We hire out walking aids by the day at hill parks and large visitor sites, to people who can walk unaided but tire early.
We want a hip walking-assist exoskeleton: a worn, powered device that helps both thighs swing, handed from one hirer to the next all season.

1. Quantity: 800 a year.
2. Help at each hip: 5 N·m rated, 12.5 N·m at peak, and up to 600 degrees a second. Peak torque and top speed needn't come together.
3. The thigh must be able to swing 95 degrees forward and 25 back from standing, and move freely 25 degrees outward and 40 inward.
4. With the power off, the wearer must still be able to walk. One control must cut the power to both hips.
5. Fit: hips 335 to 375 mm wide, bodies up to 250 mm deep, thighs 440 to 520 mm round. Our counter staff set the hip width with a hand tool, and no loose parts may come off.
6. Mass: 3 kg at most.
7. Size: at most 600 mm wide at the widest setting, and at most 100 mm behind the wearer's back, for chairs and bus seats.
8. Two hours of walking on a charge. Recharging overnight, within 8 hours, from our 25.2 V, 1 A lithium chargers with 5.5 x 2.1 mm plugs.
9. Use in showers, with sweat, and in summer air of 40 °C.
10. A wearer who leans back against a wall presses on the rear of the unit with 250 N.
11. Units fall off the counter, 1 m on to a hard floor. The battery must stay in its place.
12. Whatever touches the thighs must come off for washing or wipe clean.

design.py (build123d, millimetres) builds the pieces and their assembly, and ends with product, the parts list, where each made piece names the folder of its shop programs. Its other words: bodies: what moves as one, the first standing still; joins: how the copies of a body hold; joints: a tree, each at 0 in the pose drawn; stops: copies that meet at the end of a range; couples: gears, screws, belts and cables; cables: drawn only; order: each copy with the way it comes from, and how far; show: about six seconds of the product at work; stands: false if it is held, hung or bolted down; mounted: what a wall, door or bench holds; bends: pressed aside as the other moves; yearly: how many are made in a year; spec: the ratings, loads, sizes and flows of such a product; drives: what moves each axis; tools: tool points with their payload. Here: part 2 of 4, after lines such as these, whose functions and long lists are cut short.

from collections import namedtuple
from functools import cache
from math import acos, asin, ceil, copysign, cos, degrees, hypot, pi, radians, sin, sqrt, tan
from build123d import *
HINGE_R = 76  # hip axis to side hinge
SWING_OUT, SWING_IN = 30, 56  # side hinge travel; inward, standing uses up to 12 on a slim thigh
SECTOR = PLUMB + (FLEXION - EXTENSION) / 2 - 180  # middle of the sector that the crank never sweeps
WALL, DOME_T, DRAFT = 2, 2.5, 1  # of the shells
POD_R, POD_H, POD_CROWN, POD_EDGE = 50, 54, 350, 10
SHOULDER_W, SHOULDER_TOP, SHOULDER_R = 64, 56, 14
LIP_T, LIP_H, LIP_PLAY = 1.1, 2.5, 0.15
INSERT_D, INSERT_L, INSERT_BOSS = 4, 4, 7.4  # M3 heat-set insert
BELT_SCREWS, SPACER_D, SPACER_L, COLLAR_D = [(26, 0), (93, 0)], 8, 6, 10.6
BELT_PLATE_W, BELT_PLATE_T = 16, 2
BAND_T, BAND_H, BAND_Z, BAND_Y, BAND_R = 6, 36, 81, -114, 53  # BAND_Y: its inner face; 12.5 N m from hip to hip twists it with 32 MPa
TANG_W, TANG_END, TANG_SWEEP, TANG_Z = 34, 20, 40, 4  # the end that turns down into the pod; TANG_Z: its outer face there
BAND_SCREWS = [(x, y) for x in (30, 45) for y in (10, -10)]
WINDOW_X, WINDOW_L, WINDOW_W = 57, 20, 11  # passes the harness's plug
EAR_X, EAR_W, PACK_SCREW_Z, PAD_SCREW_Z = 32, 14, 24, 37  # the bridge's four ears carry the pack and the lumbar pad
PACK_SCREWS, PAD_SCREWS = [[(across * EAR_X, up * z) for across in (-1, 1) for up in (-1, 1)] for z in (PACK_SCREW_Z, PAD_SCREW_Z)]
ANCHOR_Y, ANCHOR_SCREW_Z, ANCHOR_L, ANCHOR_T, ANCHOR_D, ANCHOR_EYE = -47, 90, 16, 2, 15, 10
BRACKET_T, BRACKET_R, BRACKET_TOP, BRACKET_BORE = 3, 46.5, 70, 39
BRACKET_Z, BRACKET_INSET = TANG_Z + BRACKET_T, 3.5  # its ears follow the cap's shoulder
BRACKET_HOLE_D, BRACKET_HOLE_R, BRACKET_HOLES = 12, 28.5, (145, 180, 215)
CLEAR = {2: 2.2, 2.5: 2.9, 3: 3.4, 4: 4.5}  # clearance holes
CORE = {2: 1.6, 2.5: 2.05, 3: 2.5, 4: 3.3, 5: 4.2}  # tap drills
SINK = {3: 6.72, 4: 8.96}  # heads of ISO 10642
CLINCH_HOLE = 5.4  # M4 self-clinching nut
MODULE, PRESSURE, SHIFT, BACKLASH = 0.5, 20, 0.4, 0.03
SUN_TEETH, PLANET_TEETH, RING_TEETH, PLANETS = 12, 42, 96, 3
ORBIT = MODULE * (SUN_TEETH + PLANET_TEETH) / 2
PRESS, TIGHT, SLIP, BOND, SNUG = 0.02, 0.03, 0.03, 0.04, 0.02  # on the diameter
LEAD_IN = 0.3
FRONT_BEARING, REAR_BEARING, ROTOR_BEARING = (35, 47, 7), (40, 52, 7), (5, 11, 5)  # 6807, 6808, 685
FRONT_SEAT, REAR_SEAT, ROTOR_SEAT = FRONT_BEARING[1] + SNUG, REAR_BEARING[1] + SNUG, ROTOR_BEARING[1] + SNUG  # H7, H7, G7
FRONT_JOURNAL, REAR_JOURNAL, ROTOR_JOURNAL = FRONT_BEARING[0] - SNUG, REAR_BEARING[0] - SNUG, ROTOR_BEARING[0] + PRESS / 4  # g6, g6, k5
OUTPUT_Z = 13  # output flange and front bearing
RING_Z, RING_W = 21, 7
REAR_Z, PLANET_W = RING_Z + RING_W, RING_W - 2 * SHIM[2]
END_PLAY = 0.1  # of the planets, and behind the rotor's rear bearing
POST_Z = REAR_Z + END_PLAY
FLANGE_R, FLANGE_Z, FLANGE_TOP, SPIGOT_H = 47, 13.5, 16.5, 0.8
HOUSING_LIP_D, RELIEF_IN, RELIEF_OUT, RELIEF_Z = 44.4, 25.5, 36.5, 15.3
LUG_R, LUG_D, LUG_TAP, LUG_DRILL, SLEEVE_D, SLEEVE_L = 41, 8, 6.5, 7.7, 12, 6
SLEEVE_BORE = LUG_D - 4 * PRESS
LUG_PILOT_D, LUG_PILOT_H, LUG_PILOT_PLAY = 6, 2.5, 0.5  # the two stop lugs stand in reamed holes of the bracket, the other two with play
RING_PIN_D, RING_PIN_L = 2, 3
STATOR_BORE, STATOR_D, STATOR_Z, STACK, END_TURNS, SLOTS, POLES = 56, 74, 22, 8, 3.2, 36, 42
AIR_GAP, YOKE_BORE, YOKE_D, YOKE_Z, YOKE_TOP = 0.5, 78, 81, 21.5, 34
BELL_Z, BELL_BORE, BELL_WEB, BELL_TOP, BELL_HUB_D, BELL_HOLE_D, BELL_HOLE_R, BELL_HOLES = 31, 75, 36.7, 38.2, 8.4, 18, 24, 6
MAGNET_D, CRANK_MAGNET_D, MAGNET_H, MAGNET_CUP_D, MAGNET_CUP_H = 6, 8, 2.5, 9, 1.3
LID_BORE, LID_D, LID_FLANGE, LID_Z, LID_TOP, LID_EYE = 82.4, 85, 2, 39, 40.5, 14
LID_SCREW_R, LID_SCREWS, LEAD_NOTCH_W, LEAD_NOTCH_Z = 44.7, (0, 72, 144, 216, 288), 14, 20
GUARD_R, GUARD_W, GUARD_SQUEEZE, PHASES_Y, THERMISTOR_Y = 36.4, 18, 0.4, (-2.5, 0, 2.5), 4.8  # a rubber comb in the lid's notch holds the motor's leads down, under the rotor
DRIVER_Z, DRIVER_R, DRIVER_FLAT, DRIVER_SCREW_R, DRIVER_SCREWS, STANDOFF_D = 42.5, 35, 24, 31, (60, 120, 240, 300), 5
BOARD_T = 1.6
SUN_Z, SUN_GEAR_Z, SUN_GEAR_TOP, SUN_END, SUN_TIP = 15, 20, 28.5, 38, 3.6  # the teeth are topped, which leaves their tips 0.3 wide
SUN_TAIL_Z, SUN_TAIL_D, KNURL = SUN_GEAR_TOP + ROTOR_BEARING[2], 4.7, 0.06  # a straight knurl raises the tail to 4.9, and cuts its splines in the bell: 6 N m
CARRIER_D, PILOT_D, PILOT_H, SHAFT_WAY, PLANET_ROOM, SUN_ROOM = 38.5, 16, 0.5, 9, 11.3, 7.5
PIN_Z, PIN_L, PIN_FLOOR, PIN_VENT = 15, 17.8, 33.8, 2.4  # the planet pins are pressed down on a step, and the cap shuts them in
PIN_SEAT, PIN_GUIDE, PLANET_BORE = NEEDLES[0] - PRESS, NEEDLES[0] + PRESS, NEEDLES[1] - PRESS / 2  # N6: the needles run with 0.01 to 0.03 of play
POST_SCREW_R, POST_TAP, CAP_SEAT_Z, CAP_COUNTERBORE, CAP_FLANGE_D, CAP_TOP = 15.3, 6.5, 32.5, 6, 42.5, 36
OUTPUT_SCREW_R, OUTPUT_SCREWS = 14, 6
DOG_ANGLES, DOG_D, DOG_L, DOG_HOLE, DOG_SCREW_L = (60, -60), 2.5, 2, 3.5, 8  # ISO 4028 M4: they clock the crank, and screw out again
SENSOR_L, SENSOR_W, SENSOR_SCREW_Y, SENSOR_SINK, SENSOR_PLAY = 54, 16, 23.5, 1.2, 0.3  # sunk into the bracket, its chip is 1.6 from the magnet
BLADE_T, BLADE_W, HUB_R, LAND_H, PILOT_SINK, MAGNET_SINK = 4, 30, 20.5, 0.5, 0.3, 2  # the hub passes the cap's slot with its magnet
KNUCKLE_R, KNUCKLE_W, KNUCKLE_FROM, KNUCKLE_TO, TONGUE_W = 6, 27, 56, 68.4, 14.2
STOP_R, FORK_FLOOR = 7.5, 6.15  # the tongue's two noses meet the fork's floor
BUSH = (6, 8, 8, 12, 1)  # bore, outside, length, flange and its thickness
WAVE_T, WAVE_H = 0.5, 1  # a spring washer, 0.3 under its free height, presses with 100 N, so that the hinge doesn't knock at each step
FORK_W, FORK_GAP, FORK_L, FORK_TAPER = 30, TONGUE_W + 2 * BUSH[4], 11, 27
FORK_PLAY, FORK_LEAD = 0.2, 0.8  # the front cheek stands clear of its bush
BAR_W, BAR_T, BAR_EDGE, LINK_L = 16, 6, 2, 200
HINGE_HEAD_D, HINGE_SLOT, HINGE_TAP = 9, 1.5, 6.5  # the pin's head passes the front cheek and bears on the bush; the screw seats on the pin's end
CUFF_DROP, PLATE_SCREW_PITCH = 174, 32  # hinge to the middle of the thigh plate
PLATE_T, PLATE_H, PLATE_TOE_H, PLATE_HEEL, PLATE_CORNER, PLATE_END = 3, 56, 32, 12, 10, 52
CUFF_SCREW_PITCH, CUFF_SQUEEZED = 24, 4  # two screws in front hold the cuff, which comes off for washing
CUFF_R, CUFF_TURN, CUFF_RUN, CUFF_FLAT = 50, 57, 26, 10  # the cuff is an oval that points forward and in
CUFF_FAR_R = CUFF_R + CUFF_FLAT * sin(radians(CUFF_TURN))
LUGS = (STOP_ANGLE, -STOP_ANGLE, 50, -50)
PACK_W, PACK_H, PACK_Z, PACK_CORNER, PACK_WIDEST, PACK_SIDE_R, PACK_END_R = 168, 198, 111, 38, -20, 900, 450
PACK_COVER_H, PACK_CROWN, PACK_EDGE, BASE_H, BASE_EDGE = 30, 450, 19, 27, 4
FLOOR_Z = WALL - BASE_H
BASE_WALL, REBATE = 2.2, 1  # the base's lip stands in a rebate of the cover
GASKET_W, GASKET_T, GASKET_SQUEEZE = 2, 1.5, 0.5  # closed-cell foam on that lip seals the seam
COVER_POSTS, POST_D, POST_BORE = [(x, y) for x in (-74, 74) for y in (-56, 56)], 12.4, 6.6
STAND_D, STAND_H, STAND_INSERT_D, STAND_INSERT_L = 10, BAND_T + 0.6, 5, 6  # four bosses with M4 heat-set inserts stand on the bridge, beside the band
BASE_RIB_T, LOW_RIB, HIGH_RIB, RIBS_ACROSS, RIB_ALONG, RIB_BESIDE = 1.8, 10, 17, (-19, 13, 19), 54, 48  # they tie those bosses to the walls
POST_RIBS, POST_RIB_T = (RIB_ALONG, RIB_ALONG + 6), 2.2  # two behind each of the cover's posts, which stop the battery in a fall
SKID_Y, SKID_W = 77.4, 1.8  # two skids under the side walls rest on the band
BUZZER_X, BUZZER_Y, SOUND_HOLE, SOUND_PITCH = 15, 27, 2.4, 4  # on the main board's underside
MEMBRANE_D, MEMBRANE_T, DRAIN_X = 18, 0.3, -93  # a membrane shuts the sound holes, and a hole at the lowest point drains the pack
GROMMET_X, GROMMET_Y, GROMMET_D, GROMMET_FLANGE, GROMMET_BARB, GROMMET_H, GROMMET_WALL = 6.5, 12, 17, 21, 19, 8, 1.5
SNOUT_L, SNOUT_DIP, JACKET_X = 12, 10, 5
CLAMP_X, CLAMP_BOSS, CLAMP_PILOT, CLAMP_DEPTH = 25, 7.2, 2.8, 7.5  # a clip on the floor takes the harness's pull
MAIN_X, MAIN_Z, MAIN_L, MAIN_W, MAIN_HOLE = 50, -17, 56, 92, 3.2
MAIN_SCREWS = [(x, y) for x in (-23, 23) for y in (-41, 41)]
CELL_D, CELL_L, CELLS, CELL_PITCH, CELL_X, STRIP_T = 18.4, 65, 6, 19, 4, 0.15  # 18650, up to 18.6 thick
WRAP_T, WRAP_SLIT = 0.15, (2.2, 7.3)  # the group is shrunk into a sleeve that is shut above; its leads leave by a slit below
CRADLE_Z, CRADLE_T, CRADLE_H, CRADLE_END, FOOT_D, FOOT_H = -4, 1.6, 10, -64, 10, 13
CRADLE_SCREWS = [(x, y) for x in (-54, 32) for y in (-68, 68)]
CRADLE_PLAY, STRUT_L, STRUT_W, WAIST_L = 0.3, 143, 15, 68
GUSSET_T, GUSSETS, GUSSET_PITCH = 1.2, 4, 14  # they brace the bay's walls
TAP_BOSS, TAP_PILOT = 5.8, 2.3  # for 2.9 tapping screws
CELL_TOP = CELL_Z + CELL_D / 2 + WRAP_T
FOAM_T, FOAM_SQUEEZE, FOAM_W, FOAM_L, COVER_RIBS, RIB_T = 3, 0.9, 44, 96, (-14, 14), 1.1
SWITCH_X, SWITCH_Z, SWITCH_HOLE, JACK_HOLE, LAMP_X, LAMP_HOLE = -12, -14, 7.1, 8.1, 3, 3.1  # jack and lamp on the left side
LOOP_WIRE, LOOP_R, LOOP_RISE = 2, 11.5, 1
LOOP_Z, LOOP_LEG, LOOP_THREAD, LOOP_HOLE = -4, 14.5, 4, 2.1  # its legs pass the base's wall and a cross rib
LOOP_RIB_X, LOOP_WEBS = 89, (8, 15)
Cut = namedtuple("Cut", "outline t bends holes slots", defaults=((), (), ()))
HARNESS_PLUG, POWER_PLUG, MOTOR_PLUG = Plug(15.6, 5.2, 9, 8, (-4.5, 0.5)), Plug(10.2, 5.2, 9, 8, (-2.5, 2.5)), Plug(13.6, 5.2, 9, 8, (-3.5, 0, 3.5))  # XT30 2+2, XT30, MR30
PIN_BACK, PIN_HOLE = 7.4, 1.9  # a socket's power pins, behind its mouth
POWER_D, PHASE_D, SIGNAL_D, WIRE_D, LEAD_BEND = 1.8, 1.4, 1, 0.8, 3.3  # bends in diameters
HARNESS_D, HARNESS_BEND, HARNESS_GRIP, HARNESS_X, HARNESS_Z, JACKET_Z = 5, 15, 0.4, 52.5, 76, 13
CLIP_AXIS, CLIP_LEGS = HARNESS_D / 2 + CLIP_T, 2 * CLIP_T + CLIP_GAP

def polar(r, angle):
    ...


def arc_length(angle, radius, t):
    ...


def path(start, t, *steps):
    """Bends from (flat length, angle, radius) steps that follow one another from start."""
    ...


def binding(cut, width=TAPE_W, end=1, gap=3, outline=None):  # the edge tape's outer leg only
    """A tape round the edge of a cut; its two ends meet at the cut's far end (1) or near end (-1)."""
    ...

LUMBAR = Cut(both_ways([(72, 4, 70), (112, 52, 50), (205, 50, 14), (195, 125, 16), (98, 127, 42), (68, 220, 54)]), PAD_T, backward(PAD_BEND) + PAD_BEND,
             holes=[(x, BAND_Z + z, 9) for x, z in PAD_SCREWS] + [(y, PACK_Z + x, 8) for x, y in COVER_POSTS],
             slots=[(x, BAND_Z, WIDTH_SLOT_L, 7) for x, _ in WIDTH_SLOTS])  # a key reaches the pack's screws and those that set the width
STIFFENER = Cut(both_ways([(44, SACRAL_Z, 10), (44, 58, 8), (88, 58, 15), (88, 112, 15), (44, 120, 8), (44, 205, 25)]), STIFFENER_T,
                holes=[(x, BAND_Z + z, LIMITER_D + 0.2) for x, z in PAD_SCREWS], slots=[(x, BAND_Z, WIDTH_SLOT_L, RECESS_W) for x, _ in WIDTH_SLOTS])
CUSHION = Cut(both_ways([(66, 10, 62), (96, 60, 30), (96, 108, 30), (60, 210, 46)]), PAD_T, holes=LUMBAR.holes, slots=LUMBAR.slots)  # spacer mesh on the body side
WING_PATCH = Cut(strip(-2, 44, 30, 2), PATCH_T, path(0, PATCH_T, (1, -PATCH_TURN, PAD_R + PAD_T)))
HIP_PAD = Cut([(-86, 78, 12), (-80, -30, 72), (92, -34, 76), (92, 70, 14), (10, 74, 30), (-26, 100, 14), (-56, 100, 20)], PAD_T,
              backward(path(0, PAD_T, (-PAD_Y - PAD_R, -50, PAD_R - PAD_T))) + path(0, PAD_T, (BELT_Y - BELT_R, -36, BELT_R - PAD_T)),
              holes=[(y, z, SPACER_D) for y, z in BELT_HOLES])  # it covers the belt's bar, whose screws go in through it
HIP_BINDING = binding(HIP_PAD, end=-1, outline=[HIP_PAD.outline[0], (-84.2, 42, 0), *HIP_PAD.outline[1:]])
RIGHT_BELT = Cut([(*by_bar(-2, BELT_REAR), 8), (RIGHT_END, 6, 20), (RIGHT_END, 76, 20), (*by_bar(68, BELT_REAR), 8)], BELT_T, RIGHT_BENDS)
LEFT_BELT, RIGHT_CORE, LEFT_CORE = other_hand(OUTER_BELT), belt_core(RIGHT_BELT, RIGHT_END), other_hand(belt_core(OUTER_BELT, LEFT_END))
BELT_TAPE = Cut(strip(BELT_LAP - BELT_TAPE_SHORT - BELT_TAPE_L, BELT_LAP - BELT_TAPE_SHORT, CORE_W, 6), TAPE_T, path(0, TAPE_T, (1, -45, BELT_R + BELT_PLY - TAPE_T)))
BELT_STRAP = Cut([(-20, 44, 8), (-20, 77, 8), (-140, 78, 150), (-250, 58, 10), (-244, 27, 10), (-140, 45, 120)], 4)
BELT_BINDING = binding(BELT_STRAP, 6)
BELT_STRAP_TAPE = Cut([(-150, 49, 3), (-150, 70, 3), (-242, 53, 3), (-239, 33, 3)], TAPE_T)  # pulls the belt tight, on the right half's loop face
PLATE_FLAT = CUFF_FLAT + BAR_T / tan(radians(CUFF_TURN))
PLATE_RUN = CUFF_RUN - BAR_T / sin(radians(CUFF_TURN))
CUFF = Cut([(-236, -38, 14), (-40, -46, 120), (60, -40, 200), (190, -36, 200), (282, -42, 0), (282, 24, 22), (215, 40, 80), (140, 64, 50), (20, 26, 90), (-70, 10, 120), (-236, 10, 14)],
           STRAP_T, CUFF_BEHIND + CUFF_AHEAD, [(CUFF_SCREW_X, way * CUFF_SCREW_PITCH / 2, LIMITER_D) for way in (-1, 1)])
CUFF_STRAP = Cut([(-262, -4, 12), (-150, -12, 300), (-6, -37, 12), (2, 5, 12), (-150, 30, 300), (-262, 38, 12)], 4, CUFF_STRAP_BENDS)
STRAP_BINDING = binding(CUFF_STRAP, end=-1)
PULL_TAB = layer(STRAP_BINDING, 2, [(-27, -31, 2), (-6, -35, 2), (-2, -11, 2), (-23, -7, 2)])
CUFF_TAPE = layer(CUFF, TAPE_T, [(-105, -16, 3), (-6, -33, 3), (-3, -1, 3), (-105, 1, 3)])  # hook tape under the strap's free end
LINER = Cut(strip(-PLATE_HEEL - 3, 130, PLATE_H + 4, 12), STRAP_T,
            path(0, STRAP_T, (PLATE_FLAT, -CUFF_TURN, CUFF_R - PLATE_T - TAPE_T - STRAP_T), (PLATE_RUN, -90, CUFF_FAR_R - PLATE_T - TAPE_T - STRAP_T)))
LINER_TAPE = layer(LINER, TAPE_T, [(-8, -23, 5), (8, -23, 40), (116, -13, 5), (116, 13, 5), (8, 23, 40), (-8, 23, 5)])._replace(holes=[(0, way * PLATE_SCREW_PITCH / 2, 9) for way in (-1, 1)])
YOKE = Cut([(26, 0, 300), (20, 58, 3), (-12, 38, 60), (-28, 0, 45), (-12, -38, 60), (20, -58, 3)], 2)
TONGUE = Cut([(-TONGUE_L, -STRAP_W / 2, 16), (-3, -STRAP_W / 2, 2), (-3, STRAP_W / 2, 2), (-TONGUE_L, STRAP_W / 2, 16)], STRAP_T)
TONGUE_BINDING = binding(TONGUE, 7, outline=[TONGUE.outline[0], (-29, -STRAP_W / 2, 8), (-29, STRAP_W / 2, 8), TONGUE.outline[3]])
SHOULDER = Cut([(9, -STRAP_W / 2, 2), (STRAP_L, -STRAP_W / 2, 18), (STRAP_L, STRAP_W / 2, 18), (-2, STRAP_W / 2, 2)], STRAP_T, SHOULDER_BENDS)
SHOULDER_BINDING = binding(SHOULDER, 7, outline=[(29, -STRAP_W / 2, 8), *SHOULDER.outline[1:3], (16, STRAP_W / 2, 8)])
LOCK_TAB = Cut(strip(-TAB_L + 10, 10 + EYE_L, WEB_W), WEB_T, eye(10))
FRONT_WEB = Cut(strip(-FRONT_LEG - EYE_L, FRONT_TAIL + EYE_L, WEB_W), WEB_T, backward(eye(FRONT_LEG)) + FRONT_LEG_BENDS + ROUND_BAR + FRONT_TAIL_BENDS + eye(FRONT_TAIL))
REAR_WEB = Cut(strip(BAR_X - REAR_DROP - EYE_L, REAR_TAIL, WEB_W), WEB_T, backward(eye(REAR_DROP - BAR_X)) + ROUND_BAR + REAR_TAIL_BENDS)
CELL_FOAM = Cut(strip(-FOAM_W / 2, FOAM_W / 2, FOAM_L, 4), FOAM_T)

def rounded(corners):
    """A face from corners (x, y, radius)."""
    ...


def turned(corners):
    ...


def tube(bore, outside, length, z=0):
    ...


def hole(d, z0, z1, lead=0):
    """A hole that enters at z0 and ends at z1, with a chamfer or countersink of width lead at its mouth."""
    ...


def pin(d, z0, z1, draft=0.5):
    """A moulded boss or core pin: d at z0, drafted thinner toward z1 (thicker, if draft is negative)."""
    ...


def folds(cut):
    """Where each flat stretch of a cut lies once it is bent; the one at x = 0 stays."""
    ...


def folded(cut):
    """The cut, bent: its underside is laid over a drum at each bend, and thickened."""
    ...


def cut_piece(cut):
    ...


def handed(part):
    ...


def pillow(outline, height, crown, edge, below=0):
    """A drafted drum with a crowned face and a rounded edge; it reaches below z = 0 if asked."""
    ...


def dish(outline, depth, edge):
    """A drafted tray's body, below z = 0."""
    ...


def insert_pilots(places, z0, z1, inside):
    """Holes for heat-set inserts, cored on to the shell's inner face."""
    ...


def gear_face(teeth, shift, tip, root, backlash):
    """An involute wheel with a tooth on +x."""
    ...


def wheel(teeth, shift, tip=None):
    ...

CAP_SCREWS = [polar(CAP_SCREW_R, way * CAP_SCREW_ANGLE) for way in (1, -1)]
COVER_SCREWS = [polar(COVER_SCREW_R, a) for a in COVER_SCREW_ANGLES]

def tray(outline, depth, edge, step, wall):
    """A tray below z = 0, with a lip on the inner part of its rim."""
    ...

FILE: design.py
def belt_plate_flat():
    with BuildSketch() as flat:
        with Locations(((BELT_SCREWS[0][0] + BELT_SCREWS[1][0]) / 2, 0)):
            SlotCenterToCenter(BELT_SCREWS[1][0] - BELT_SCREWS[0][0], BELT_PLATE_W)
        with Locations(*BELT_SCREWS):
            Circle(CLEAR[4] / 2, mode=Mode.SUBTRACT)
    return flat.face()


def make_belt_plate():
    with BuildPart() as plate:
        extrude(belt_plate_flat(), BELT_PLATE_T)
    return plate.part


LUG_SCREWS = [polar(LUG_R, SECTOR + a) for a in LUGS]
SENSOR_SCREWS = [(0, SENSOR_SCREW_Y), (0, -SENSOR_SCREW_Y)]


def bracket_flat():
    ear_x, ear_y = SHOULDER_TOP - BRACKET_INSET, SHOULDER_W / 2 - BRACKET_INSET
    half = [(0, ear_y, 0), (ear_x, ear_y, 9), (ear_x, TANG_W / 2, 2.5), (BRACKET_TOP, TANG_W / 2, 4)]
    with BuildSketch() as flat:
        Circle(BRACKET_R)
        add(rounded([(x, -y, r) for x, y, r in half] + half[::-1]))
        fillet([v for v in flat.vertices() if abs(hypot(v.X, v.Y) - BRACKET_R) < 0.01 and abs(v.Y) > 1 and v.X > 0], 6)
        Circle(BRACKET_BORE / 2, mode=Mode.SUBTRACT)
        with Locations(*[polar(BRACKET_HOLE_R, a) for a in BRACKET_HOLES]):
            Circle(BRACKET_HOLE_D / 2, mode=Mode.SUBTRACT)
        with Locations(*LUG_SCREWS[2:]):
            Circle((LUG_PILOT_D + LUG_PILOT_PLAY) / 2, mode=Mode.SUBTRACT)
        with Locations(BELT_SCREWS[0]):
            Circle(CLEAR[4] / 2, mode=Mode.SUBTRACT)
        with Locations((WINDOW_X, 0)):
            SlotOverall(WINDOW_L, WINDOW_W, mode=Mode.SUBTRACT)
    return flat.face()


def sensor_pocket():
    with BuildSketch() as pocket:
        RectangleRounded(SENSOR_W + 2 * SENSOR_PLAY, SENSOR_L + 2 * SENSOR_PLAY, 3 + SENSOR_PLAY)
    return pocket.face()


@cache
def make_right_hip_bracket():
    pocket = sensor_pocket()
    with BuildPart() as bracket:
        extrude(bracket_flat(), BRACKET_T)
        extrude(pocket, SENSOR_SINK, mode=Mode.SUBTRACT)
        for places, d in ((BAND_SCREWS, CLINCH_HOLE), (LUG_SCREWS[:2], LUG_PILOT_D), (COVER_SCREWS, 2.5), (SENSOR_SCREWS, 2)):
            with Locations(*places):
                add(hole(d, 0, BRACKET_T), mode=Mode.SUBTRACT)
        with Locations(*CAP_SCREWS):
            add(hole(CLEAR[3], 0, BRACKET_T, (SINK[3] - CLEAR[3]) / 2), mode=Mode.SUBTRACT)
    return bracket.part


def make_left_hip_bracket():
    return handed(make_right_hip_bracket())


def anchor_flat():
    with BuildSketch() as flat:
        SlotCenterPoint((ANCHOR_L / 2, 0), (ANCHOR_L, 0), 11)
        with Locations((ANCHOR_L, 0)):
            Circle(ANCHOR_D / 2)
            Circle(ANCHOR_EYE / 2, mode=Mode.SUBTRACT)
        Circle(CLEAR[4] / 2, mode=Mode.SUBTRACT)
    return flat.face()


def make_hook_anchor():
    with BuildPart() as anchor:
        extrude(anchor_flat(), ANCHOR_T)
    return anchor.part


# ================================================================ drive, with heights as in the pod
BOSS_TOP = REAR_Z + REAR_BEARING[2]
HOUSING = [(FRONT_SEAT / 2, FLANGE_Z, LEAD_IN), (FLANGE_R, FLANGE_Z), (FLANGE_R, FLANGE_TOP), ((LID_BORE - SLIP) / 2, FLANGE_TOP),
           ((LID_BORE - SLIP) / 2, FLANGE_TOP + SPIGOT_H, LEAD_IN), (STATOR_BORE / 2 + 1, FLANGE_TOP + SPIGOT_H), (STATOR_BORE / 2 + 1, STATOR_Z),
           ((STATOR_BORE - BOND) / 2, STATOR_Z), ((STATOR_BORE - BOND) / 2, BOSS_TOP, 0.5), (REAR_SEAT / 2, BOSS_TOP, 0.5), (REAR_SEAT / 2, RING_Z),
           (HOUSING_LIP_D / 2, RING_Z), (HOUSING_LIP_D / 2, OUTPUT_Z + FRONT_BEARING[2]), (FRONT_SEAT / 2, OUTPUT_Z + FRONT_BEARING[2])]
LUG_END = BRACKET_Z - LUG_PILOT_H
LUG = [(0, LUG_END), ((LUG_PILOT_D - SLIP) / 2, LUG_END, LEAD_IN), ((LUG_PILOT_D - SLIP) / 2, BRACKET_Z), (LUG_D / 2, BRACKET_Z), (LUG_D / 2, FLANGE_Z), (0, FLANGE_Z)]
RING_PIN = Location((STATOR_BORE / 2 - BOND, 0, RING_Z + RING_W / 2), (0, -90, 0))  # z runs inward


def make_drive_housing():
    with BuildPart() as housing:
        add(turned(HOUSING))
        add(tube(2 * RELIEF_IN, 2 * RELIEF_OUT, RELIEF_Z - FLANGE_Z, FLANGE_Z), mode=Mode.SUBTRACT)
        with Locations(*[polar(LUG_R, a) for a in LUGS]):
            add(turned(LUG))
            add([hole(4, LUG_END, BRACKET_Z + LUG_TAP), hole(CORE[4], LUG_END, BRACKET_Z + LUG_DRILL)], mode=Mode.SUBTRACT)
        with Locations(*[polar(LID_SCREW_R, a) for a in LID_SCREWS]):
            add(hole(2, FLANGE_Z, FLANGE_TOP), mode=Mode.SUBTRACT)
        with Locations(RING_PIN):
            add(hole(RING_PIN_D, -1, RING_PIN_L), mode=Mode.SUBTRACT)
    return housing.part


LID = [(LID_BORE / 2, FLANGE_TOP, LEAD_IN), (FLANGE_R, FLANGE_TOP), (FLANGE_R, FLANGE_TOP + LID_FLANGE), (LID_D / 2, FLANGE_TOP + LID_FLANGE),
       (LID_D / 2, LID_TOP, 0.8), (LID_EYE / 2, LID_TOP), (LID_EYE / 2, LID_Z), (LID_BORE / 2, LID_Z)]


def make_drive_lid():
    with BuildPart() as lid:
        add(turned(LID))
        with Locations(*[polar(DRIVER_SCREW_R, a) for a in DRIVER_SCREWS]):
            add(hole(STANDOFF_D, LID_TOP, DRIVER_Z))
            add(hole(2, LID_Z, DRIVER_Z), mode=Mode.SUBTRACT)
        with Locations(*[polar(LID_SCREW_R, a) for a in LID_SCREWS]):
            add(hole(CLEAR[2], FLANGE_TOP, FLANGE_TOP + LID_FLANGE), mode=Mode.SUBTRACT)
        with Locations((-LID_D / 2, 0, LEAD_NOTCH_Z)):
            Box(12, LEAD_NOTCH_W, 10, align=(Align.CENTER, Align.CENTER, Align.MAX), mode=Mode.SUBTRACT)  # the motor's leads
    return lid.part


LEAD_Z = FLANGE_TOP + SPIGOT_H + PHASE_D / 2  # the motor's leads lie on the housing


def make_lead_guard():  # its head is wider than the notch, and its foot stands outside the spigot, so it moves neither way
    floor, top = FLANGE_TOP + SPIGOT_H, LEAD_NOTCH_Z + GUARD_SQUEEZE
    with BuildPart() as guard:
        for inner, outer, width, z in ((GUARD_R, LID_BORE / 2, GUARD_W, floor), (LID_BORE / 2, LID_D / 2, LEAD_NOTCH_W, FLANGE_TOP)):
            with BuildSketch(Plane.XY.offset(z)):
                Circle(outer)
                Circle(inner, mode=Mode.SUBTRACT)
                Rectangle(LID_D, width, align=(Align.MAX, Align.CENTER), mode=Mode.INTERSECT)
            extrude(amount=top - z)
        with BuildSketch(Plane.YZ.offset(-FLANGE_R)):
            for y, width, d in [(y, PHASE_D - 0.1, PHASE_D) for y in PHASES_Y] + [(THERMISTOR_Y, 2 * WIRE_D + 0.1, WIRE_D)]:
                with Locations((y, LEAD_Z + d / 2 - 0.1)):
                    RectangleRounded(width, top - FLANGE_TOP, 0.5, align=(Align.CENTER, Align.MAX))
        extrude(amount=FLANGE_R, mode=Mode.SUBTRACT)
    return guard.part


BELL = [(BELL_BORE / 2, BELL_Z), ((YOKE_BORE - BOND) / 2, BELL_Z, LEAD_IN), ((YOKE_BORE - BOND) / 2, YOKE_TOP), (YOKE_D / 2 - 0.5, YOKE_TOP), (YOKE_D / 2 - 0.5, BELL_TOP, 1),
        (MAGNET_CUP_D / 2, BELL_TOP), (MAGNET_CUP_D / 2, BELL_TOP + MAGNET_CUP_H), ((MAGNET_D + 0.05) / 2, BELL_TOP + MAGNET_CUP_H, LEAD_IN), ((MAGNET_D + 0.05) / 2, BELL_TOP),
        (SUN_TAIL_D / 2, BELL_TOP), (SUN_TAIL_D / 2, SUN_TAIL_Z, LEAD_IN), (BELL_HUB_D / 2, SUN_TAIL_Z), (BELL_HUB_D / 2, BELL_WEB), (BELL_BORE / 2, BELL_WEB)]


def make_rotor_bell():
    with BuildPart() as bell:
        add(turned(BELL))
        with PolarLocations(BELL_HOLE_R, BELL_HOLES):
            add(hole(BELL_HOLE_D, BELL_WEB, BELL_TOP), mode=Mode.SUBTRACT)
    return bell.part


SUN_SHAFT = [(0, SUN_Z), (ROTOR_JOURNAL / 2, SUN_Z, LEAD_IN), (ROTOR_JOURNAL / 2, SUN_TAIL_Z), ((SUN_TAIL_D + KNURL) / 2, SUN_TAIL_Z), ((SUN_TAIL_D + KNURL) / 2, SUN_END, LEAD_IN), (0, SUN_END)]


def make_sun_gear():  # the bell is pressed over its knurl, and seats on the rear bearing's inner ring
    with BuildPart() as sun:
        add(turned(SUN_SHAFT))
        extrude(Pos(0, 0, SUN_GEAR_Z) * wheel(SUN_TEETH, SHIFT, SUN_TIP), SUN_GEAR_TOP - SUN_GEAR_Z)
    return sun.part


def make_planet_gear():
    with BuildPart() as planet:
        extrude(wheel(PLANET_TEETH, -SHIFT), PLANET_W)
        add(hole(PLANET_BORE, PLANET_W, 0, LEAD_IN), mode=Mode.SUBTRACT)
    return planet.part


RING_D = REAR_SEAT - SLIP  # bonded
RING_TIP = MODULE * (RING_TEETH / 2 - 1 - SHIFT)


def ring_spaces():
    """The room inside the ring, with one of the ring's teeth on +x."""
    return Rot(0, 0, 180 / RING_TEETH) * gear_face(RING_TEETH, -SHIFT, MODULE * (RING_TEETH / 2 + 1.2 - SHIFT), RING_TIP, -BACKLASH)


def make_ring_gear():
    with BuildPart() as ring:
        add(turned([(0, RING_Z), (RING_D / 2, RING_Z, LEAD_IN), (RING_D / 2, REAR_Z), (0, REAR_Z)]))
        extrude(Pos(0, 0, RING_Z) * ring_spaces(), RING_W, mode=Mode.SUBTRACT)
        with Locations(RING_PIN):
            add(hole(RING_PIN_D + 0.2, 0, RING_PIN_L + 0.05), mode=Mode.SUBTRACT)
    return ring.part


PLANET_AT = [polar(ORBIT, 360 * k / PLANETS) for k in range(PLANETS)]
POST_AT = [polar(POST_SCREW_R, 360 * (k + 0.5) / PLANETS) for k in range(PLANETS)]
OUTPUT_AT = [polar(OUTPUT_SCREW_R, 360 * (k + 0.5) / OUTPUT_SCREWS) for k in range(OUTPUT_SCREWS)]
DOG_AT = [polar(OUTPUT_SCREW_R, a) for a in DOG_ANGLES]
CARRIER = [(SHAFT_WAY / 2, OUTPUT_Z - PILOT_H), ((PILOT_D - SLIP) / 2, OUTPUT_Z - PILOT_H, 0.2), ((PILOT_D - SLIP) / 2, OUTPUT_Z), (FRONT_JOURNAL / 2, OUTPUT_Z, LEAD_IN),
           (FRONT_JOURNAL / 2, OUTPUT_Z + FRONT_BEARING[2]), (CARRIER_D / 2, OUTPUT_Z + FRONT_BEARING[2]), (CARRIER_D / 2, POST_Z), (SUN_ROOM, POST_Z), (SUN_ROOM, RING_Z),
           (ROTOR_SEAT / 2, RING_Z, LEAD_IN), (ROTOR_SEAT / 2, SUN_Z), (SHAFT_WAY / 2, SUN_Z)]


def post_faces():
    with BuildSketch() as posts:
        Circle(CARRIER_D / 2)
        Circle(SUN_ROOM + 2, mode=Mode.SUBTRACT)
        with Locations(*PLANET_AT):
            Circle(PLANET_ROOM, mode=Mode.SUBTRACT)
    return posts.faces()


def make_carrier():
    posts = post_faces()
    with BuildPart() as carrier:
        add(turned(CARRIER))
        split(bisect_by=Plane.XY.offset(RING_Z), keep=Keep.BOTTOM)
        extrude([Pos(0, 0, RING_Z) * post for post in posts], POST_Z - RING_Z)
        with Locations(*PLANET_AT):
            add([hole(PIN_SEAT, RING_Z, PIN_Z), hole(PIN_VENT, PIN_Z, OUTPUT_Z)], mode=Mode.SUBTRACT)
        with Locations(*POST_AT):
            add([hole(3, POST_Z, POST_Z - POST_TAP), hole(CORE[3], POST_Z, POST_Z - POST_TAP - 1)], mode=Mode.SUBTRACT)
        with Locations(*OUTPUT_AT):
            add(hole(4, OUTPUT_Z, RING_Z), mode=Mode.SUBTRACT)
        with Locations(*DOG_AT):
            add(hole(DOG_D, OUTPUT_Z, OUTPUT_Z + DOG_HOLE, LEAD_IN), mode=Mode.SUBTRACT)
    return carrier.part


CARRIER_CAP = [(ROTOR_SEAT / 2, POST_Z, LEAD_IN), (REAR_JOURNAL / 2, POST_Z, LEAD_IN), (REAR_JOURNAL / 2, BOSS_TOP), (CAP_FLANGE_D / 2, BOSS_TOP), (CAP_FLANGE_D / 2, CAP_TOP),
               (SHAFT_WAY / 2, CAP_TOP), (SHAFT_WAY / 2, SUN_GEAR_TOP + ROTOR_BEARING[2] + END_PLAY), (ROTOR_SEAT / 2, SUN_GEAR_TOP + ROTOR_BEARING[2] + END_PLAY)]


def make_carrier_cap():
    with BuildPart() as cap:
        add(turned(CARRIER_CAP))
        with Locations(*PLANET_AT):
            add(hole(PIN_GUIDE, POST_Z, PIN_FLOOR, LEAD_IN), mode=Mode.SUBTRACT)
        with Locations(*POST_AT):
            add([hole(CLEAR[3], POST_Z, CAP_TOP), hole(CAP_COUNTERBORE, CAP_TOP, CAP_SEAT_Z)], mode=Mode.SUBTRACT)
    return cap.part


def make_stop_sleeve():
    return tube(SLEEVE_BORE, SLEEVE_D, SLEEVE_L)


def pin_holes(port, plug):
    return [tuple((port * Pos(-PIN_BACK, y)).position)[:2] for y in plug.power_pins]


def make_driver_board():
    with BuildPart() as board:
        with BuildSketch():
            Circle(DRIVER_R)
            Rectangle(2 * DRIVER_FLAT, 2 * DRIVER_R + 2, mode=Mode.INTERSECT)
            with Locations(*[polar(DRIVER_SCREW_R, a) for a in DRIVER_SCREWS]):
                Circle(CLEAR[2] / 2, mode=Mode.SUBTRACT)
            with Locations(*pin_holes(DRIVER_PORTS["harness"], HARNESS_PLUG), *pin_holes(DRIVER_PORTS["motor"], MOTOR_PLUG)):
                Circle(PIN_HOLE / 2, mode=Mode.SUBTRACT)
        extrude(amount=BOARD_T)
    return board.part


def make_angle_board():
    with BuildPart() as board:
        with BuildSketch():
            RectangleRounded(SENSOR_W, SENSOR_L, 3)
            with Locations(*SENSOR_SCREWS):
                Circle(CLEAR[2] / 2, mode=Mode.SUBTRACT)
        extrude(amount=BOARD_T)
    return board.part


# ================================================================ crank, hinge and link; x runs down the leg, y along the hinge pin, z outward
def crank_plan():
    with BuildSketch() as plan:
        Circle(HUB_R)
        add(rounded([(0, -BLADE_W / 2), (POD_R + 1, -BLADE_W / 2, 40), (KNUCKLE_FROM + 7, -KNUCKLE_W / 2, 20), (KNUCKLE_TO, -KNUCKLE_W / 2, 1), (KNUCKLE_TO, -TONGUE_W / 2, 1.5),
                     (HINGE_R + STOP_R, -TONGUE_W / 2), (HINGE_R + STOP_R, TONGUE_W / 2), (KNUCKLE_TO, TONGUE_W / 2, 1.5), (KNUCKLE_TO, KNUCKLE_W / 2, 1),
                     (KNUCKLE_FROM + 7, KNUCKLE_W / 2, 20), (POD_R + 1, BLADE_W / 2, 40), (0, BLADE_W / 2)]))
        fillet([v for v in plan.vertices() if abs(hypot(v.X, v.Y) - HUB_R) < 0.01 and v.X > 0 and abs(v.Y) > 1], 6)
    return plan.face()


def crank_side():
    """The blade swells to the knuckle; the tongue's two noses end the side swing."""
    lead = degrees(acos(FORK_FLOOR / STOP_R))
    outer, inner = [(HINGE_R + x, z) for x, z in (polar(STOP_R, SWING_OUT + lead), polar(STOP_R, -SWING_IN - lead))]
    tangent = degrees(acos(KNUCKLE_R / STOP_R))
    nose = [(HINGE_R + x, z) for x, z in (polar(KNUCKLE_R, a) for a in (SWING_OUT + lead - tangent, (SWING_OUT - SWING_IN) / 2, tangent - SWING_IN - lead))]
    with BuildSketch() as side:
        with BuildLine():
            Polyline(nose[2], inner, (HINGE_R - 4, -KNUCKLE_R), (KNUCKLE_TO - 3, -KNUCKLE_R), (KNUCKLE_FROM + 2, -BLADE_T / 2), (-HUB_R - 1, -BLADE_T / 2), (-HUB_R - 1, BLADE_T / 2),
                     (KNUCKLE_FROM + 2, BLADE_T / 2), (KNUCKLE_TO - 3, outer[1]), outer, nose[0])
            ThreePointArc(*nose)
        make_face()
        fillet([v for v in side.vertices() if KNUCKLE_FROM < v.X < KNUCKLE_TO], 6)
    return side.face()


BUSH_SEATS = [Location((HINGE_R, way * TONGUE_W / 2, 0), (90 * way, 0, 0)) for way in (-1, 1)]  # z runs into the tongue


def make_crank():
    plan, side = crank_plan(), crank_side()
    with BuildPart() as crank:
        extrude(plan, 2 * STOP_R, both=True)
        extrude(Plane.XZ * side, 2 * HUB_R, both=True, mode=Mode.INTERSECT)
        add(hole(CARRIER_D, BLADE_T / 2, BLADE_T / 2 + LAND_H))  # shuts the front bearing's inner ring in
        add([hole(PILOT_D, BLADE_T / 2 + LAND_H, BLADE_T / 2 - PILOT_SINK), hole(CRANK_MAGNET_D + 0.05, -BLADE_T / 2, MAGNET_SINK - BLADE_T / 2)], mode=Mode.SUBTRACT)
        with Locations(*OUTPUT_AT):
            add(hole(CLEAR[4], -BLADE_T / 2, BLADE_T, (SINK[4] - CLEAR[4]) / 2), mode=Mode.SUBTRACT)
        with Locations(*DOG_AT):
            add(hole(4, -BLADE_T / 2, BLADE_T), mode=Mode.SUBTRACT)
        with Locations(*BUSH_SEATS):
            add(hole(BUSH[1], 0, TONGUE_W / 2, BUSH[4]), mode=Mode.SUBTRACT)  # the chamfer clears the bend of the bush's flange
    return crank.part


BAR_FROM = FORK_TAPER + 10  # where the bar's edges begin to be rounded
PLATE_SCREWS = [CUFF_DROP + way * PLATE_SCREW_PITCH / 2 for way in (-1, 1)]
ROUNDOVER_PILOT = 4
CHEEKS = (FORK_GAP / 2, -FORK_GAP / 2 - FORK_PLAY)  # the inner faces of the link's rear and front cheek

def link_plan():
    half = [(-KNUCKLE_R - 1, FORK_W / 2, 0), (FORK_L + 1, FORK_W / 2, 12), (FORK_TAPER - 3, BAR_W / 2, 20), (LINK_L, BAR_W / 2, BAR_W / 2)]
    rear, front = [[(-KNUCKLE_R - 1, y + copysign(1 + FORK_LEAD, y)), (FORK_LEAD - KNUCKLE_R, y), (FORK_FLOOR, y)] for y in CHEEKS]
    return rounded([(x, -y, r) for x, y, r in half] + half[::-1] + rear + front[::-1])


def link_side():
    half = [(-KNUCKLE_R, KNUCKLE_R, KNUCKLE_R), (FORK_L, KNUCKLE_R, 12), (FORK_TAPER - 3, BAR_T / 2, 30), (LINK_L + 1, BAR_T / 2, 0)]
    return rounded([(x, -z, r) for x, z, r in half] + half[::-1])


def make_thigh_link():
    plan, side = link_plan(), link_side()
    with BuildPart() as bar:
        extrude(plan, BAR_T / 2, both=True)
        split(bisect_by=Plane.YZ.offset(BAR_FROM))
        fillet([e for e in bar.edges() if abs(abs(e.center().Z) - BAR_T / 2) < 0.01 and e.center().X > BAR_FROM + 1], BAR_EDGE)
    with BuildPart() as run_out:
        with BuildSketch(Plane.XZ):
            Rectangle(ROUNDOVER_PILOT / 2 + BAR_EDGE, BAR_EDGE, align=(Align.MIN, Align.MIN))
            with Locations((ROUNDOVER_PILOT / 2 + BAR_EDGE, 0)):
                Circle(BAR_EDGE, mode=Mode.SUBTRACT)
        revolve(axis=Axis.Z)
    with BuildPart() as link:
        extrude(plan, KNUCKLE_R + 1, both=True)
        extrude(Plane.XZ * side, FORK_W, both=True, mode=Mode.INTERSECT)
        split(bisect_by=Plane.YZ.offset(BAR_FROM), keep=Keep.BOTTOM)
        with Locations(*[Rot(turn, 0, 0) * Pos(BAR_FROM, way * (BAR_W + ROUNDOVER_PILOT) / 2, BAR_T / 2 - BAR_EDGE) for turn in (0, 180) for way in (-1, 1)]):
            add(run_out.part, mode=Mode.SUBTRACT)
        add(bar.part)
        with Locations(Rot(90, 0, 0)):
            Cylinder(BUSH[0] / 2, FORK_W, mode=Mode.SUBTRACT)
            add(hole(HINGE_HEAD_D, 0, FORK_W / 2), mode=Mode.SUBTRACT)
        with Locations(*[(x, 0) for x in PLATE_SCREWS]):
            Cylinder(2, BAR_T, mode=Mode.SUBTRACT)
    return link.part


PIN_END = FORK_W / 2 + WAVE_H
HINGE_PIN = [(0, -FORK_W / 2), ((HINGE_HEAD_D - SLIP) / 2, -FORK_W / 2, 0.5), ((HINGE_HEAD_D - SLIP) / 2, -FORK_GAP / 2, LEAD_IN), ((BUSH[0] - SLIP) / 2, -FORK_GAP / 2),
             ((BUSH[0] - SLIP) / 2, PIN_END, LEAD_IN), (0, PIN_END)]


def make_hinge_pin():  # z runs rearward; a slot holds it while its screw is tightened
    with BuildPart() as hinge_pin:
        add(turned(HINGE_PIN))
        add([hole(4, PIN_END, PIN_END - HINGE_TAP), hole(CORE[4], PIN_END, PIN_END - HINGE_TAP - 2)], mode=Mode.SUBTRACT)
        with Locations((0, 0, -FORK_W / 2)):
            Box(HINGE_HEAD_D + 1, HINGE_SLOT, 2 * HINGE_SLOT, mode=Mode.SUBTRACT)
    return hinge_pin.part


PLATE_BENDS = path(0, PLATE_T, (PLATE_FLAT, -CUFF_TURN, CUFF_R - PLATE_T), (PLATE_RUN, -PLATE_END, CUFF_FAR_R - PLATE_T))
PLATE_FRONT = PLATE_FLAT + arc_length(CUFF_TURN, CUFF_R - PLATE_T, PLATE_T) + PLATE_RUN / 2
PLATE_TOE = PLATE_FRONT + PLATE_RUN / 2 + arc_length(PLATE_END, CUFF_FAR_R - PLATE_T, PLATE_T) + 4
PLATE_EDGE = [(-PLATE_HEEL, PLATE_H / 2, PLATE_CORNER), (PLATE_FLAT - 4, PLATE_H / 2, 40), (PLATE_TOE, PLATE_TOE_H / 2, PLATE_CORNER)]
PLATE = Cut([(x, -y, r) for x, y, r in PLATE_EDGE] + PLATE_EDGE[::-1], PLATE_T, PLATE_BENDS, [(0, x - CUFF_DROP, CLEAR[4]) for x in PLATE_SCREWS])
CUFF_SCREWS = [folds(PLATE)[1] * Pos(PLATE_FRONT, way * CUFF_SCREW_PITCH / 2) for way in (-1, 1)]  # on its inner face


def make_thigh_plate():  # 50 N on its front bends it with 48 MPa at the link
    with BuildPart() as plate:
        add(folded(PLATE))
        with Locations(*CUFF_SCREWS):
            add(hole(4, 0, PLATE_T), mode=Mode.SUBTRACT)
    return plate.part


# ================================================================ pack
def pack_outline(inset):
    with BuildSketch() as outline:
        Rectangle(2 * PACK_H, 2 * PACK_W)
        for way in (-1, 1):
            with Locations(Location((PACK_WIDEST, way * (PACK_W / 2 - PACK_SIDE_R)), (0, 0, -90 * way))):
                Circle(PACK_SIDE_R - inset, mode=Mode.INTERSECT)
            with Locations(Location((way * (PACK_H / 2 - PACK_END_R), 0), (0, 0, 90 + 90 * way))):
                Circle(PACK_END_R - inset, mode=Mode.INTERSECT)
        fillet(outline.vertices(), PACK_CORNER - inset)
    return outline.face()


@cache
def pack_cover_parts():
    """The body, and the room in it."""
    inside, rebate = pillow(pack_outline(WALL), PACK_COVER_H - WALL, PACK_CROWN - WALL, PACK_EDGE - WALL), pack_outline(REBATE)
    with BuildPart() as room:
        add(inside)
        extrude(rebate, LIP_H + GASKET_T - GASKET_SQUEEZE, taper=0.5)
        with Locations(*COVER_POSTS):
            add(pin(INSERT_BOSS, 0, PACK_COVER_H, -0.5), mode=Mode.SUBTRACT)
        add(insert_pilots(COVER_POSTS, 0, PACK_COVER_H, inside))
        with BuildSketch(Plane.XY.offset(CELL_TOP + FOAM_T - FOAM_SQUEEZE)):  # ribs that press the cells down
            with Locations(*[(CELL_X + x, 0) for x in COVER_RIBS]):
                Rectangle(RIB_T, FOAM_L)
        extrude(amount=PACK_COVER_H / 2, taper=-0.5, mode=Mode.SUBTRACT)
    return pillow(pack_outline(0), PACK_COVER_H, PACK_CROWN, PACK_EDGE), room.part


def make_pack_cover():
    body, room = pack_cover_parts()
    with BuildPart() as cover:
        add(body)
        add(room, mode=Mode.SUBTRACT)
    return cover.part


def on_side(x, way):
    """A place on the base's side wall, z pointing out; way = -1 is the wearer's right."""
    yaw = degrees(asin((x - PACK_WIDEST) / PACK_SIDE_R))
    return Pos(PACK_WIDEST, way * (PACK_W / 2 - PACK_SIDE_R)) * Rot(0, 0, -way * yaw) * Pos(0, way * (PACK_SIDE_R + SWITCH_Z * tan(radians(DRAFT))), SWITCH_Z) * Rot(-way * (90 + DRAFT), 0, 0)


SIDE_HOLES = [(on_side(SWITCH_X, -1), SWITCH_HOLE), (on_side(SWITCH_X, 1), JACK_HOLE), (on_side(LAMP_X, 1), LAMP_HOLE)]
LOOP_HOLES = [Location((PACK_H / 2, way * LOOP_R, LOOP_Z), (0, -90, 0)) for way in (-1, 1)]  # z runs down into the base
LOOP_SEAT = LOOP_RIB_X - BASE_RIB_T / 2 + (LOOP_Z - FLOOR_Z + 0.5) * tan(radians(0.5))  # the cross rib's lower face
STAND_AT = [(BAND_Z - PACK_Z + z, x) for x, z in PACK_SCREWS]
CLAMP_AT = [(CLAMP_X, way * RIB_ALONG) for way in (-1, 1)]
MAIN_AT = [(MAIN_X + x, y) for x, y in MAIN_SCREWS]


def base_ribs():
    middle, along, under_cradle = BAND_Z - PACK_Z, RIB_ALONG, CRADLE_Z - CRADLE_PLAY - FLOOR_Z
    bars = [((middle + x, 0), BASE_RIB_T, 2 * along, HIGH_RIB - 1) for x in RIBS_ACROSS]
    bars += [((middle, way * EAR_X), 2 * PACK_SCREW_Z + STAND_D, BASE_RIB_T, LOW_RIB) for way in (-1, 1)]
    bars += [((0, way * RIB_BESIDE), PACK_H / 2, BASE_RIB_T, HIGH_RIB) for way in (-1, 1)]
    bars += [((LOOP_RIB_X, 0), BASE_RIB_T, 2 * LOOP_WEBS[-1] + 2 * BASE_RIB_T, -FLOOR_Z)]
    bars += [((PACK_H / 2, way * y), PACK_H - 2 * LOOP_RIB_X, BASE_RIB_T, -FLOOR_Z) for y in LOOP_WEBS for way in (-1, 1)]
    bars += [((x, copysign(PACK_W / 2, y)), BASE_RIB_T, PACK_W - 2 * along, under_cradle) for x, y in CRADLE_SCREWS]
    bars += [((copysign(PACK_H / 2, x), copysign(rib, y)), PACK_H - 2 * abs(x), POST_RIB_T, -FLOOR_Z - 1) for x, y in COVER_POSTS for rib in POST_RIBS]
    for way in (-1, 1):
        bars += [((0, way * along), PACK_H, BASE_RIB_T, LOW_RIB), ((0, way * along), 2 * COVER_POSTS[-1][0], BASE_RIB_T, HIGH_RIB - 2),
                 ((middle, way * (along + PACK_W / 4)), BASE_RIB_T, PACK_W / 2, HIGH_RIB - 3)]
    with BuildPart() as ribs:
        for at, length, width, height in bars:
            with BuildSketch(Plane((*at, FLOOR_Z - 0.5))):
                Rectangle(length, width)
            extrude(amount=height + 0.5, taper=0.5)
        with Locations(*CRADLE_SCREWS):
            add(pin(FOOT_D + 2 * CRADLE_PLAY, CRADLE_Z, CRADLE_Z - FOOT_H, DRAFT), mode=Mode.SUBTRACT)
        add(dish(pack_outline(1), BASE_H - 1, BASE_EDGE - 1), mode=Mode.INTERSECT)
    return ribs.part


@cache
def pack_base_parts():
    """The body, what stands outside its floor, and the holes that the cavity forms."""
    ribs = base_ribs()
    with BuildPart() as outside:
        with Locations(*STAND_AT):
            add(pin(STAND_D, -BASE_H - STAND_H, 0.5 - BASE_H, -DRAFT))
        with BuildSketch(Plane((BAND_Z - PACK_Z, 0, 0.5 - BASE_H))):
            with GridLocations(0, 2 * SKID_Y, 1, 2):
                Rectangle(BAND_H, SKID_W)
        extrude(amount=BAND_T - STAND_H - 0.5)
    with BuildPart() as body:
        add(tray(pack_outline, BASE_H, BASE_EDGE, REBATE + LIP_PLAY, BASE_WALL))
        add([ribs, outside.part])
        with Locations(*COVER_POSTS):
            add(pin(POST_D, 0, FLOOR_Z - 0.5, -DRAFT))
        with Locations(*CLAMP_AT):
            add(pin(CLAMP_BOSS, CLAMP_DEPTH + WALL - BASE_H, FLOOR_Z - 0.5, -0.5))
        for places, top in ((MAIN_AT, MAIN_Z), (CRADLE_SCREWS, CRADLE_Z - FOOT_H)):
            with Locations(*places):
                add(pin(TAP_BOSS, top, FLOOR_Z - 0.5, -0.5))
                add(pin(TAP_PILOT, top, FLOOR_Z - 0.6), mode=Mode.SUBTRACT)
    with BuildPart() as wells:
        with Locations(*COVER_POSTS):
            add([pin(POST_BORE, -WALL, -BASE_H, -DRAFT), hole(CLEAR[3], -WALL, 0)])
        with Locations(*STAND_AT):
            add(hole(STAND_INSERT_D, -BASE_H - STAND_H, STAND_INSERT_L + 1 - BASE_H - STAND_H))
        with Locations(*CLAMP_AT):
            add(pin(CLAMP_PILOT, -BASE_H, CLAMP_DEPTH - BASE_H))
        with Locations((GROMMET_X, GROMMET_Y), (GROMMET_X, -GROMMET_Y)):
            add(hole(GROMMET_D, -BASE_H, FLOOR_Z))
        with Locations((MAIN_X + BUZZER_X, BUZZER_Y)), GridLocations(SOUND_PITCH, SOUND_PITCH, 3, 3):
            add(hole(SOUND_HOLE, -BASE_H, FLOOR_Z))
        with Locations((DRAIN_X, 0)):
            add(hole(SOUND_HOLE, -BASE_H, FLOOR_Z))
    return body.part, outside.part, wells.part


def make_pack_base():
    body, _, wells = pack_base_parts()
    with BuildPart() as base:
        add(body)
        add(wells, mode=Mode.SUBTRACT)
        for place, d in SIDE_HOLES:
            with Locations(place):
                add(hole(d, 1, -BASE_WALL - 1), mode=Mode.SUBTRACT)
        with Locations(*LOOP_HOLES):
            add(hole(LOOP_HOLE, 0, LOOP_LEG), mode=Mode.SUBTRACT)
    return base.part


def gasket_flat():
    outer, inner = [pack_outline(REBATE + LIP_PLAY + inset) for inset in (0, GASKET_W)]
    return Face(outer.outer_wire(), [inner.outer_wire()])


def make_seam_gasket():
    flat = gasket_flat()
    with BuildPart() as gasket:
        extrude(flat, GASKET_T)
    return gasket.part


BOOT_NECK = GROMMET_D / 2 - GROMMET_WALL
BOOT = [(BOOT_NECK, -WALL - GROMMET_WALL), (GROMMET_BARB / 2, -WALL - GROMMET_WALL, 1), (GROMMET_BARB / 2, -WALL), (GROMMET_D / 2, -WALL), (GROMMET_D / 2, 0), (GROMMET_FLANGE / 2, 0),
        (GROMMET_FLANGE / 2, GROMMET_WALL, 0.6), (GROMMET_D / 2, GROMMET_WALL), (GROMMET_D / 2, GROMMET_H, 0.5), (0, GROMMET_H), (0, GROMMET_H - GROMMET_WALL), (BOOT_NECK, GROMMET_H - GROMMET_WALL)]


def snout_bore(end=SNOUT_L):
    return Location((0, 0, CLIP_AXIS), (0, 90, 0)) * hole(HARNESS_D - HARNESS_GRIP, 0, end)


def make_grommet():  # z = 0 is the floor's outer face; it is threaded on the harness before the plug is soldered
    with BuildPart() as grommet:
        add(turned(BOOT))
        with BuildSketch(Plane.YZ.offset(BOOT_NECK)):
            add(rounded([(-CLIP_AXIS, 0), (CLIP_AXIS, 0), (CLIP_AXIS, 2 * CLIP_AXIS, CLIP_AXIS), (-CLIP_AXIS, 2 * CLIP_AXIS, CLIP_AXIS)]))
        extrude(amount=SNOUT_L - BOOT_NECK)
        add(snout_bore(), mode=Mode.SUBTRACT)
    return grommet.part


CELL_AT = [CELL_PITCH * (k - (CELLS - 1) / 2) for k in range(CELLS)]
GROUP_L, GROUP_W = CELL_L + 2 * STRIP_T, CELL_AT[-1] - CELL_AT[0] + CELL_D
BAY_L, BAY_W = GROUP_L + 2 * WRAP_T + 0.5, GROUP_W + 2 * WRAP_T + 0.5
CRADLE_TOP = CELL_X + BAY_L / 2 + CRADLE_T + 2


def cradle_floor():
    (low, _), (high, side_y), (_, post_y) = CRADLE_SCREWS[0], CRADLE_SCREWS[-1], COVER_POSTS[-1]
    with BuildSketch() as floor:
        with Locations((CRADLE_END, 0)):
            RectangleRounded(CRADLE_TOP - CRADLE_END, 2 * side_y + FOOT_D + 4, 6, align=(Align.MIN, Align.CENTER))
        with Locations(((low + high) / 2, 0)), GridLocations(0, 2 * (side_y + FOOT_D), 1, 2):
            RectangleRounded(WAIST_L, 2 * FOOT_D, 6, mode=Mode.SUBTRACT)
        with GridLocations(0, 2 * post_y, 1, 2):
            Rectangle(STRUT_L, STRUT_W)
        with Locations(*COVER_POSTS):
            Circle(POST_D / 2 - CRADLE_Z * tan(radians(DRAFT)) + CRADLE_PLAY, mode=Mode.SUBTRACT)
        fillet([v for v in floor.vertices() if min(abs(v.X - CRADLE_END), abs(v.X - CRADLE_TOP)) < 0.01 and abs(v.Y) < side_y], 3)
    return floor.face()


def cradle_gussets():
    """Ribs that slope from the bay's walls down to the struts' ends and to the floor's sides."""
    (post_x, post_y), side_y = COVER_POSTS[-1], CRADLE_SCREWS[-1][1]
    bars = [(Pos(0, way * post_y), 2 * post_x - STRUT_W, CELL_X, BAY_L) for way in (-1, 1)]
    bars += [(Location((CELL_X + GUSSET_PITCH * (k - (GUSSETS - 1) / 2), 0), (0, 0, 90)), 2 * side_y - 1, 0, BAY_W) for k in range(GUSSETS)]
    with BuildPart() as gussets:
        for place, length, middle, bay in bars:
            with BuildSketch(Plane(place * Pos(0, 0, CRADLE_T))):
                Rectangle(length, GUSSET_T)
            with BuildSketch(Plane(place * Pos(middle, 0, CRADLE_T + CRADLE_H))):
                Rectangle(bay + CRADLE_T, GUSSET_T - 2 * CRADLE_H * tan(radians(0.5)))
            loft(ruled=True)
    return gussets.part


def cradle_feet():
    with BuildPart() as feet:
        with Locations(*CRADLE_SCREWS):
            add(pin(FOOT_D, 0, -FOOT_H, DRAFT))
    return feet.part


def make_cell_cradle():  # the partition between electronics and cells
    with BuildPart() as cradle:
        extrude(cradle_floor(), CRADLE_T)
        add([cradle_feet(), cradle_gussets()])
        with BuildSketch(Plane((CELL_X, 0, CRADLE_T))):
            RectangleRounded(BAY_L + 2 * CRADLE_T, BAY_W + 2 * CRADLE_T, 2)
        extrude(amount=CRADLE_H, taper=0.5)
        with BuildSketch(Plane((CELL_X, 0, CRADLE_T))):
            RectangleRounded(BAY_L, BAY_W, 0.6)
        extrude(amount=CRADLE_H, taper=-0.5, mode=Mode.SUBTRACT)
        with Locations(*CRADLE_SCREWS):
            add([pin(FOOT_D - 2 * CRADLE_T, CRADLE_T, CRADLE_T - FOOT_H, DRAFT), hole(CLEAR[3], 0, -FOOT_H)], mode=Mode.SUBTRACT)
    return cradle.part


def make_main_board():
    with BuildPart() as board:
        with BuildSketch():
            RectangleRounded(MAIN_L, MAIN_W, 3)
            with Locations(*MAIN_SCREWS):
                Circle(MAIN_HOLE / 2, mode=Mode.SUBTRACT)
            with Locations(*pin_holes(MAIN_PORTS["battery"], POWER_PLUG), *[at for hand in ("right", "left") for at in pin_holes(MAIN_PORTS[hand], HARNESS_PLUG)]):
                Circle(PIN_HOLE / 2, mode=Mode.SUBTRACT)
        extrude(amount=BOARD_T)
    return board.part


def make_hanger_loop():  # x runs up from the bow's centre; the legs end in M2 threads
    with BuildPart() as loop:
        with BuildLine() as wire:
            Line((-LOOP_LEG, LOOP_R), (0, LOOP_R))
            ThreePointArc((0, LOOP_R), (LOOP_R, 0), (0, -LOOP_R))
            Line((0, -LOOP_R), (-LOOP_LEG, -LOOP_R))
        with BuildSketch(Plane((-LOOP_LEG, LOOP_R, 0), z_dir=(1, 0, 0))):
            Circle(LOOP_WIRE / 2)
        sweep(path=wire.wire())
    return loop.part


# ================================================================ soft goods
def make_lumbar_pad():
    return cut_piece(LUMBAR)


def make_lumbar_binding():
    return cut_piece(binding(LUMBAR))


def make_lumbar_cushion():
    return cut_piece(CUSHION)


def make_lumbar_stiffener():
    return cut_piece(STIFFENER)


@cache
def make_right_hip_pad():
    return cut_piece(HIP_PAD)


def make_left_hip_pad():
    return handed(make_right_hip_pad())


@cache
def make_right_hip_binding():
    return cut_piece(HIP_BINDING)


def make_left_hip_binding():
    return handed(make_right_hip_binding())


def make_right_belt():
    return cut_piece(RIGHT_BELT)


def make_left_belt():
    return cut_piece(LEFT_BELT)


def make_right_belt_core():
    return cut_piece(RIGHT_CORE)


def make_left_belt_core():
    return cut_piece(LEFT_CORE)


def make_wing_patch():
    return cut_piece(WING_PATCH)


def make_belt_tape():
    return cut_piece(BELT_TAPE)


def make_belt_strap_tape():
    return cut_piece(BELT_STRAP_TAPE)


def make_belt_strap():
    return cut_piece(BELT_STRAP)


def make_belt_strap_binding():
    return cut_piece(BELT_BINDING)


@cache
def make_right_cuff():
    return cut_piece(CUFF)


def make_left_cuff():
    return handed(make_right_cuff())


@cache
def make_right_cuff_binding():
    return cut_piece(binding(CUFF))


def make_left_cuff_binding():
    return handed(make_right_cuff_binding())


@cache
def make_right_cuff_strap():
    return cut_piece(CUFF_STRAP)


def make_left_cuff_strap():
    return handed(make_right_cuff_strap())


@cache
def make_right_cuff_tape():
    return cut_piece(CUFF_TAPE)


def make_left_cuff_tape():
    return handed(make_right_cuff_tape())


@cache
def make_right_strap_binding():
    return cut_piece(STRAP_BINDING)


def make_left_strap_binding():
    return handed(make_right_strap_binding())


@cache
def make_right_pull_tab():
    return cut_piece(PULL_TAB)


def make_left_pull_tab():
    return handed(make_right_pull_tab())


def make_cuff_liner():
    return cut_piece(LINER)


def make_liner_tape():
    return cut_piece(LINER_TAPE)


def make_yoke():
    return cut_piece(YOKE)


def make_rear_tongue():
    return cut_piece(TONGUE)


def make_tongue_binding():
    return cut_piece(TONGUE_BINDING)


@cache
def make_right_shoulder_strap():
    return cut_piece(SHOULDER)


def make_left_shoulder_strap():
    return handed(make_right_shoulder_strap())


@cache
def make_right_shoulder_binding():
    return cut_piece(SHOULDER_BINDING)


def make_left_shoulder_binding():
    return handed(make_right_shoulder_binding())


def make_adjuster_tab():
    return cut_piece(LOCK_TAB)


@cache
def make_right_webbing():
    return cut_piece(FRONT_WEB)


def make_left_webbing():
    return handed(make_right_webbing())


def make_rear_webbing():
    return cut_piece(REAR_WEB)


def make_cell_foam():
    return cut_piece(CELL_FOAM)
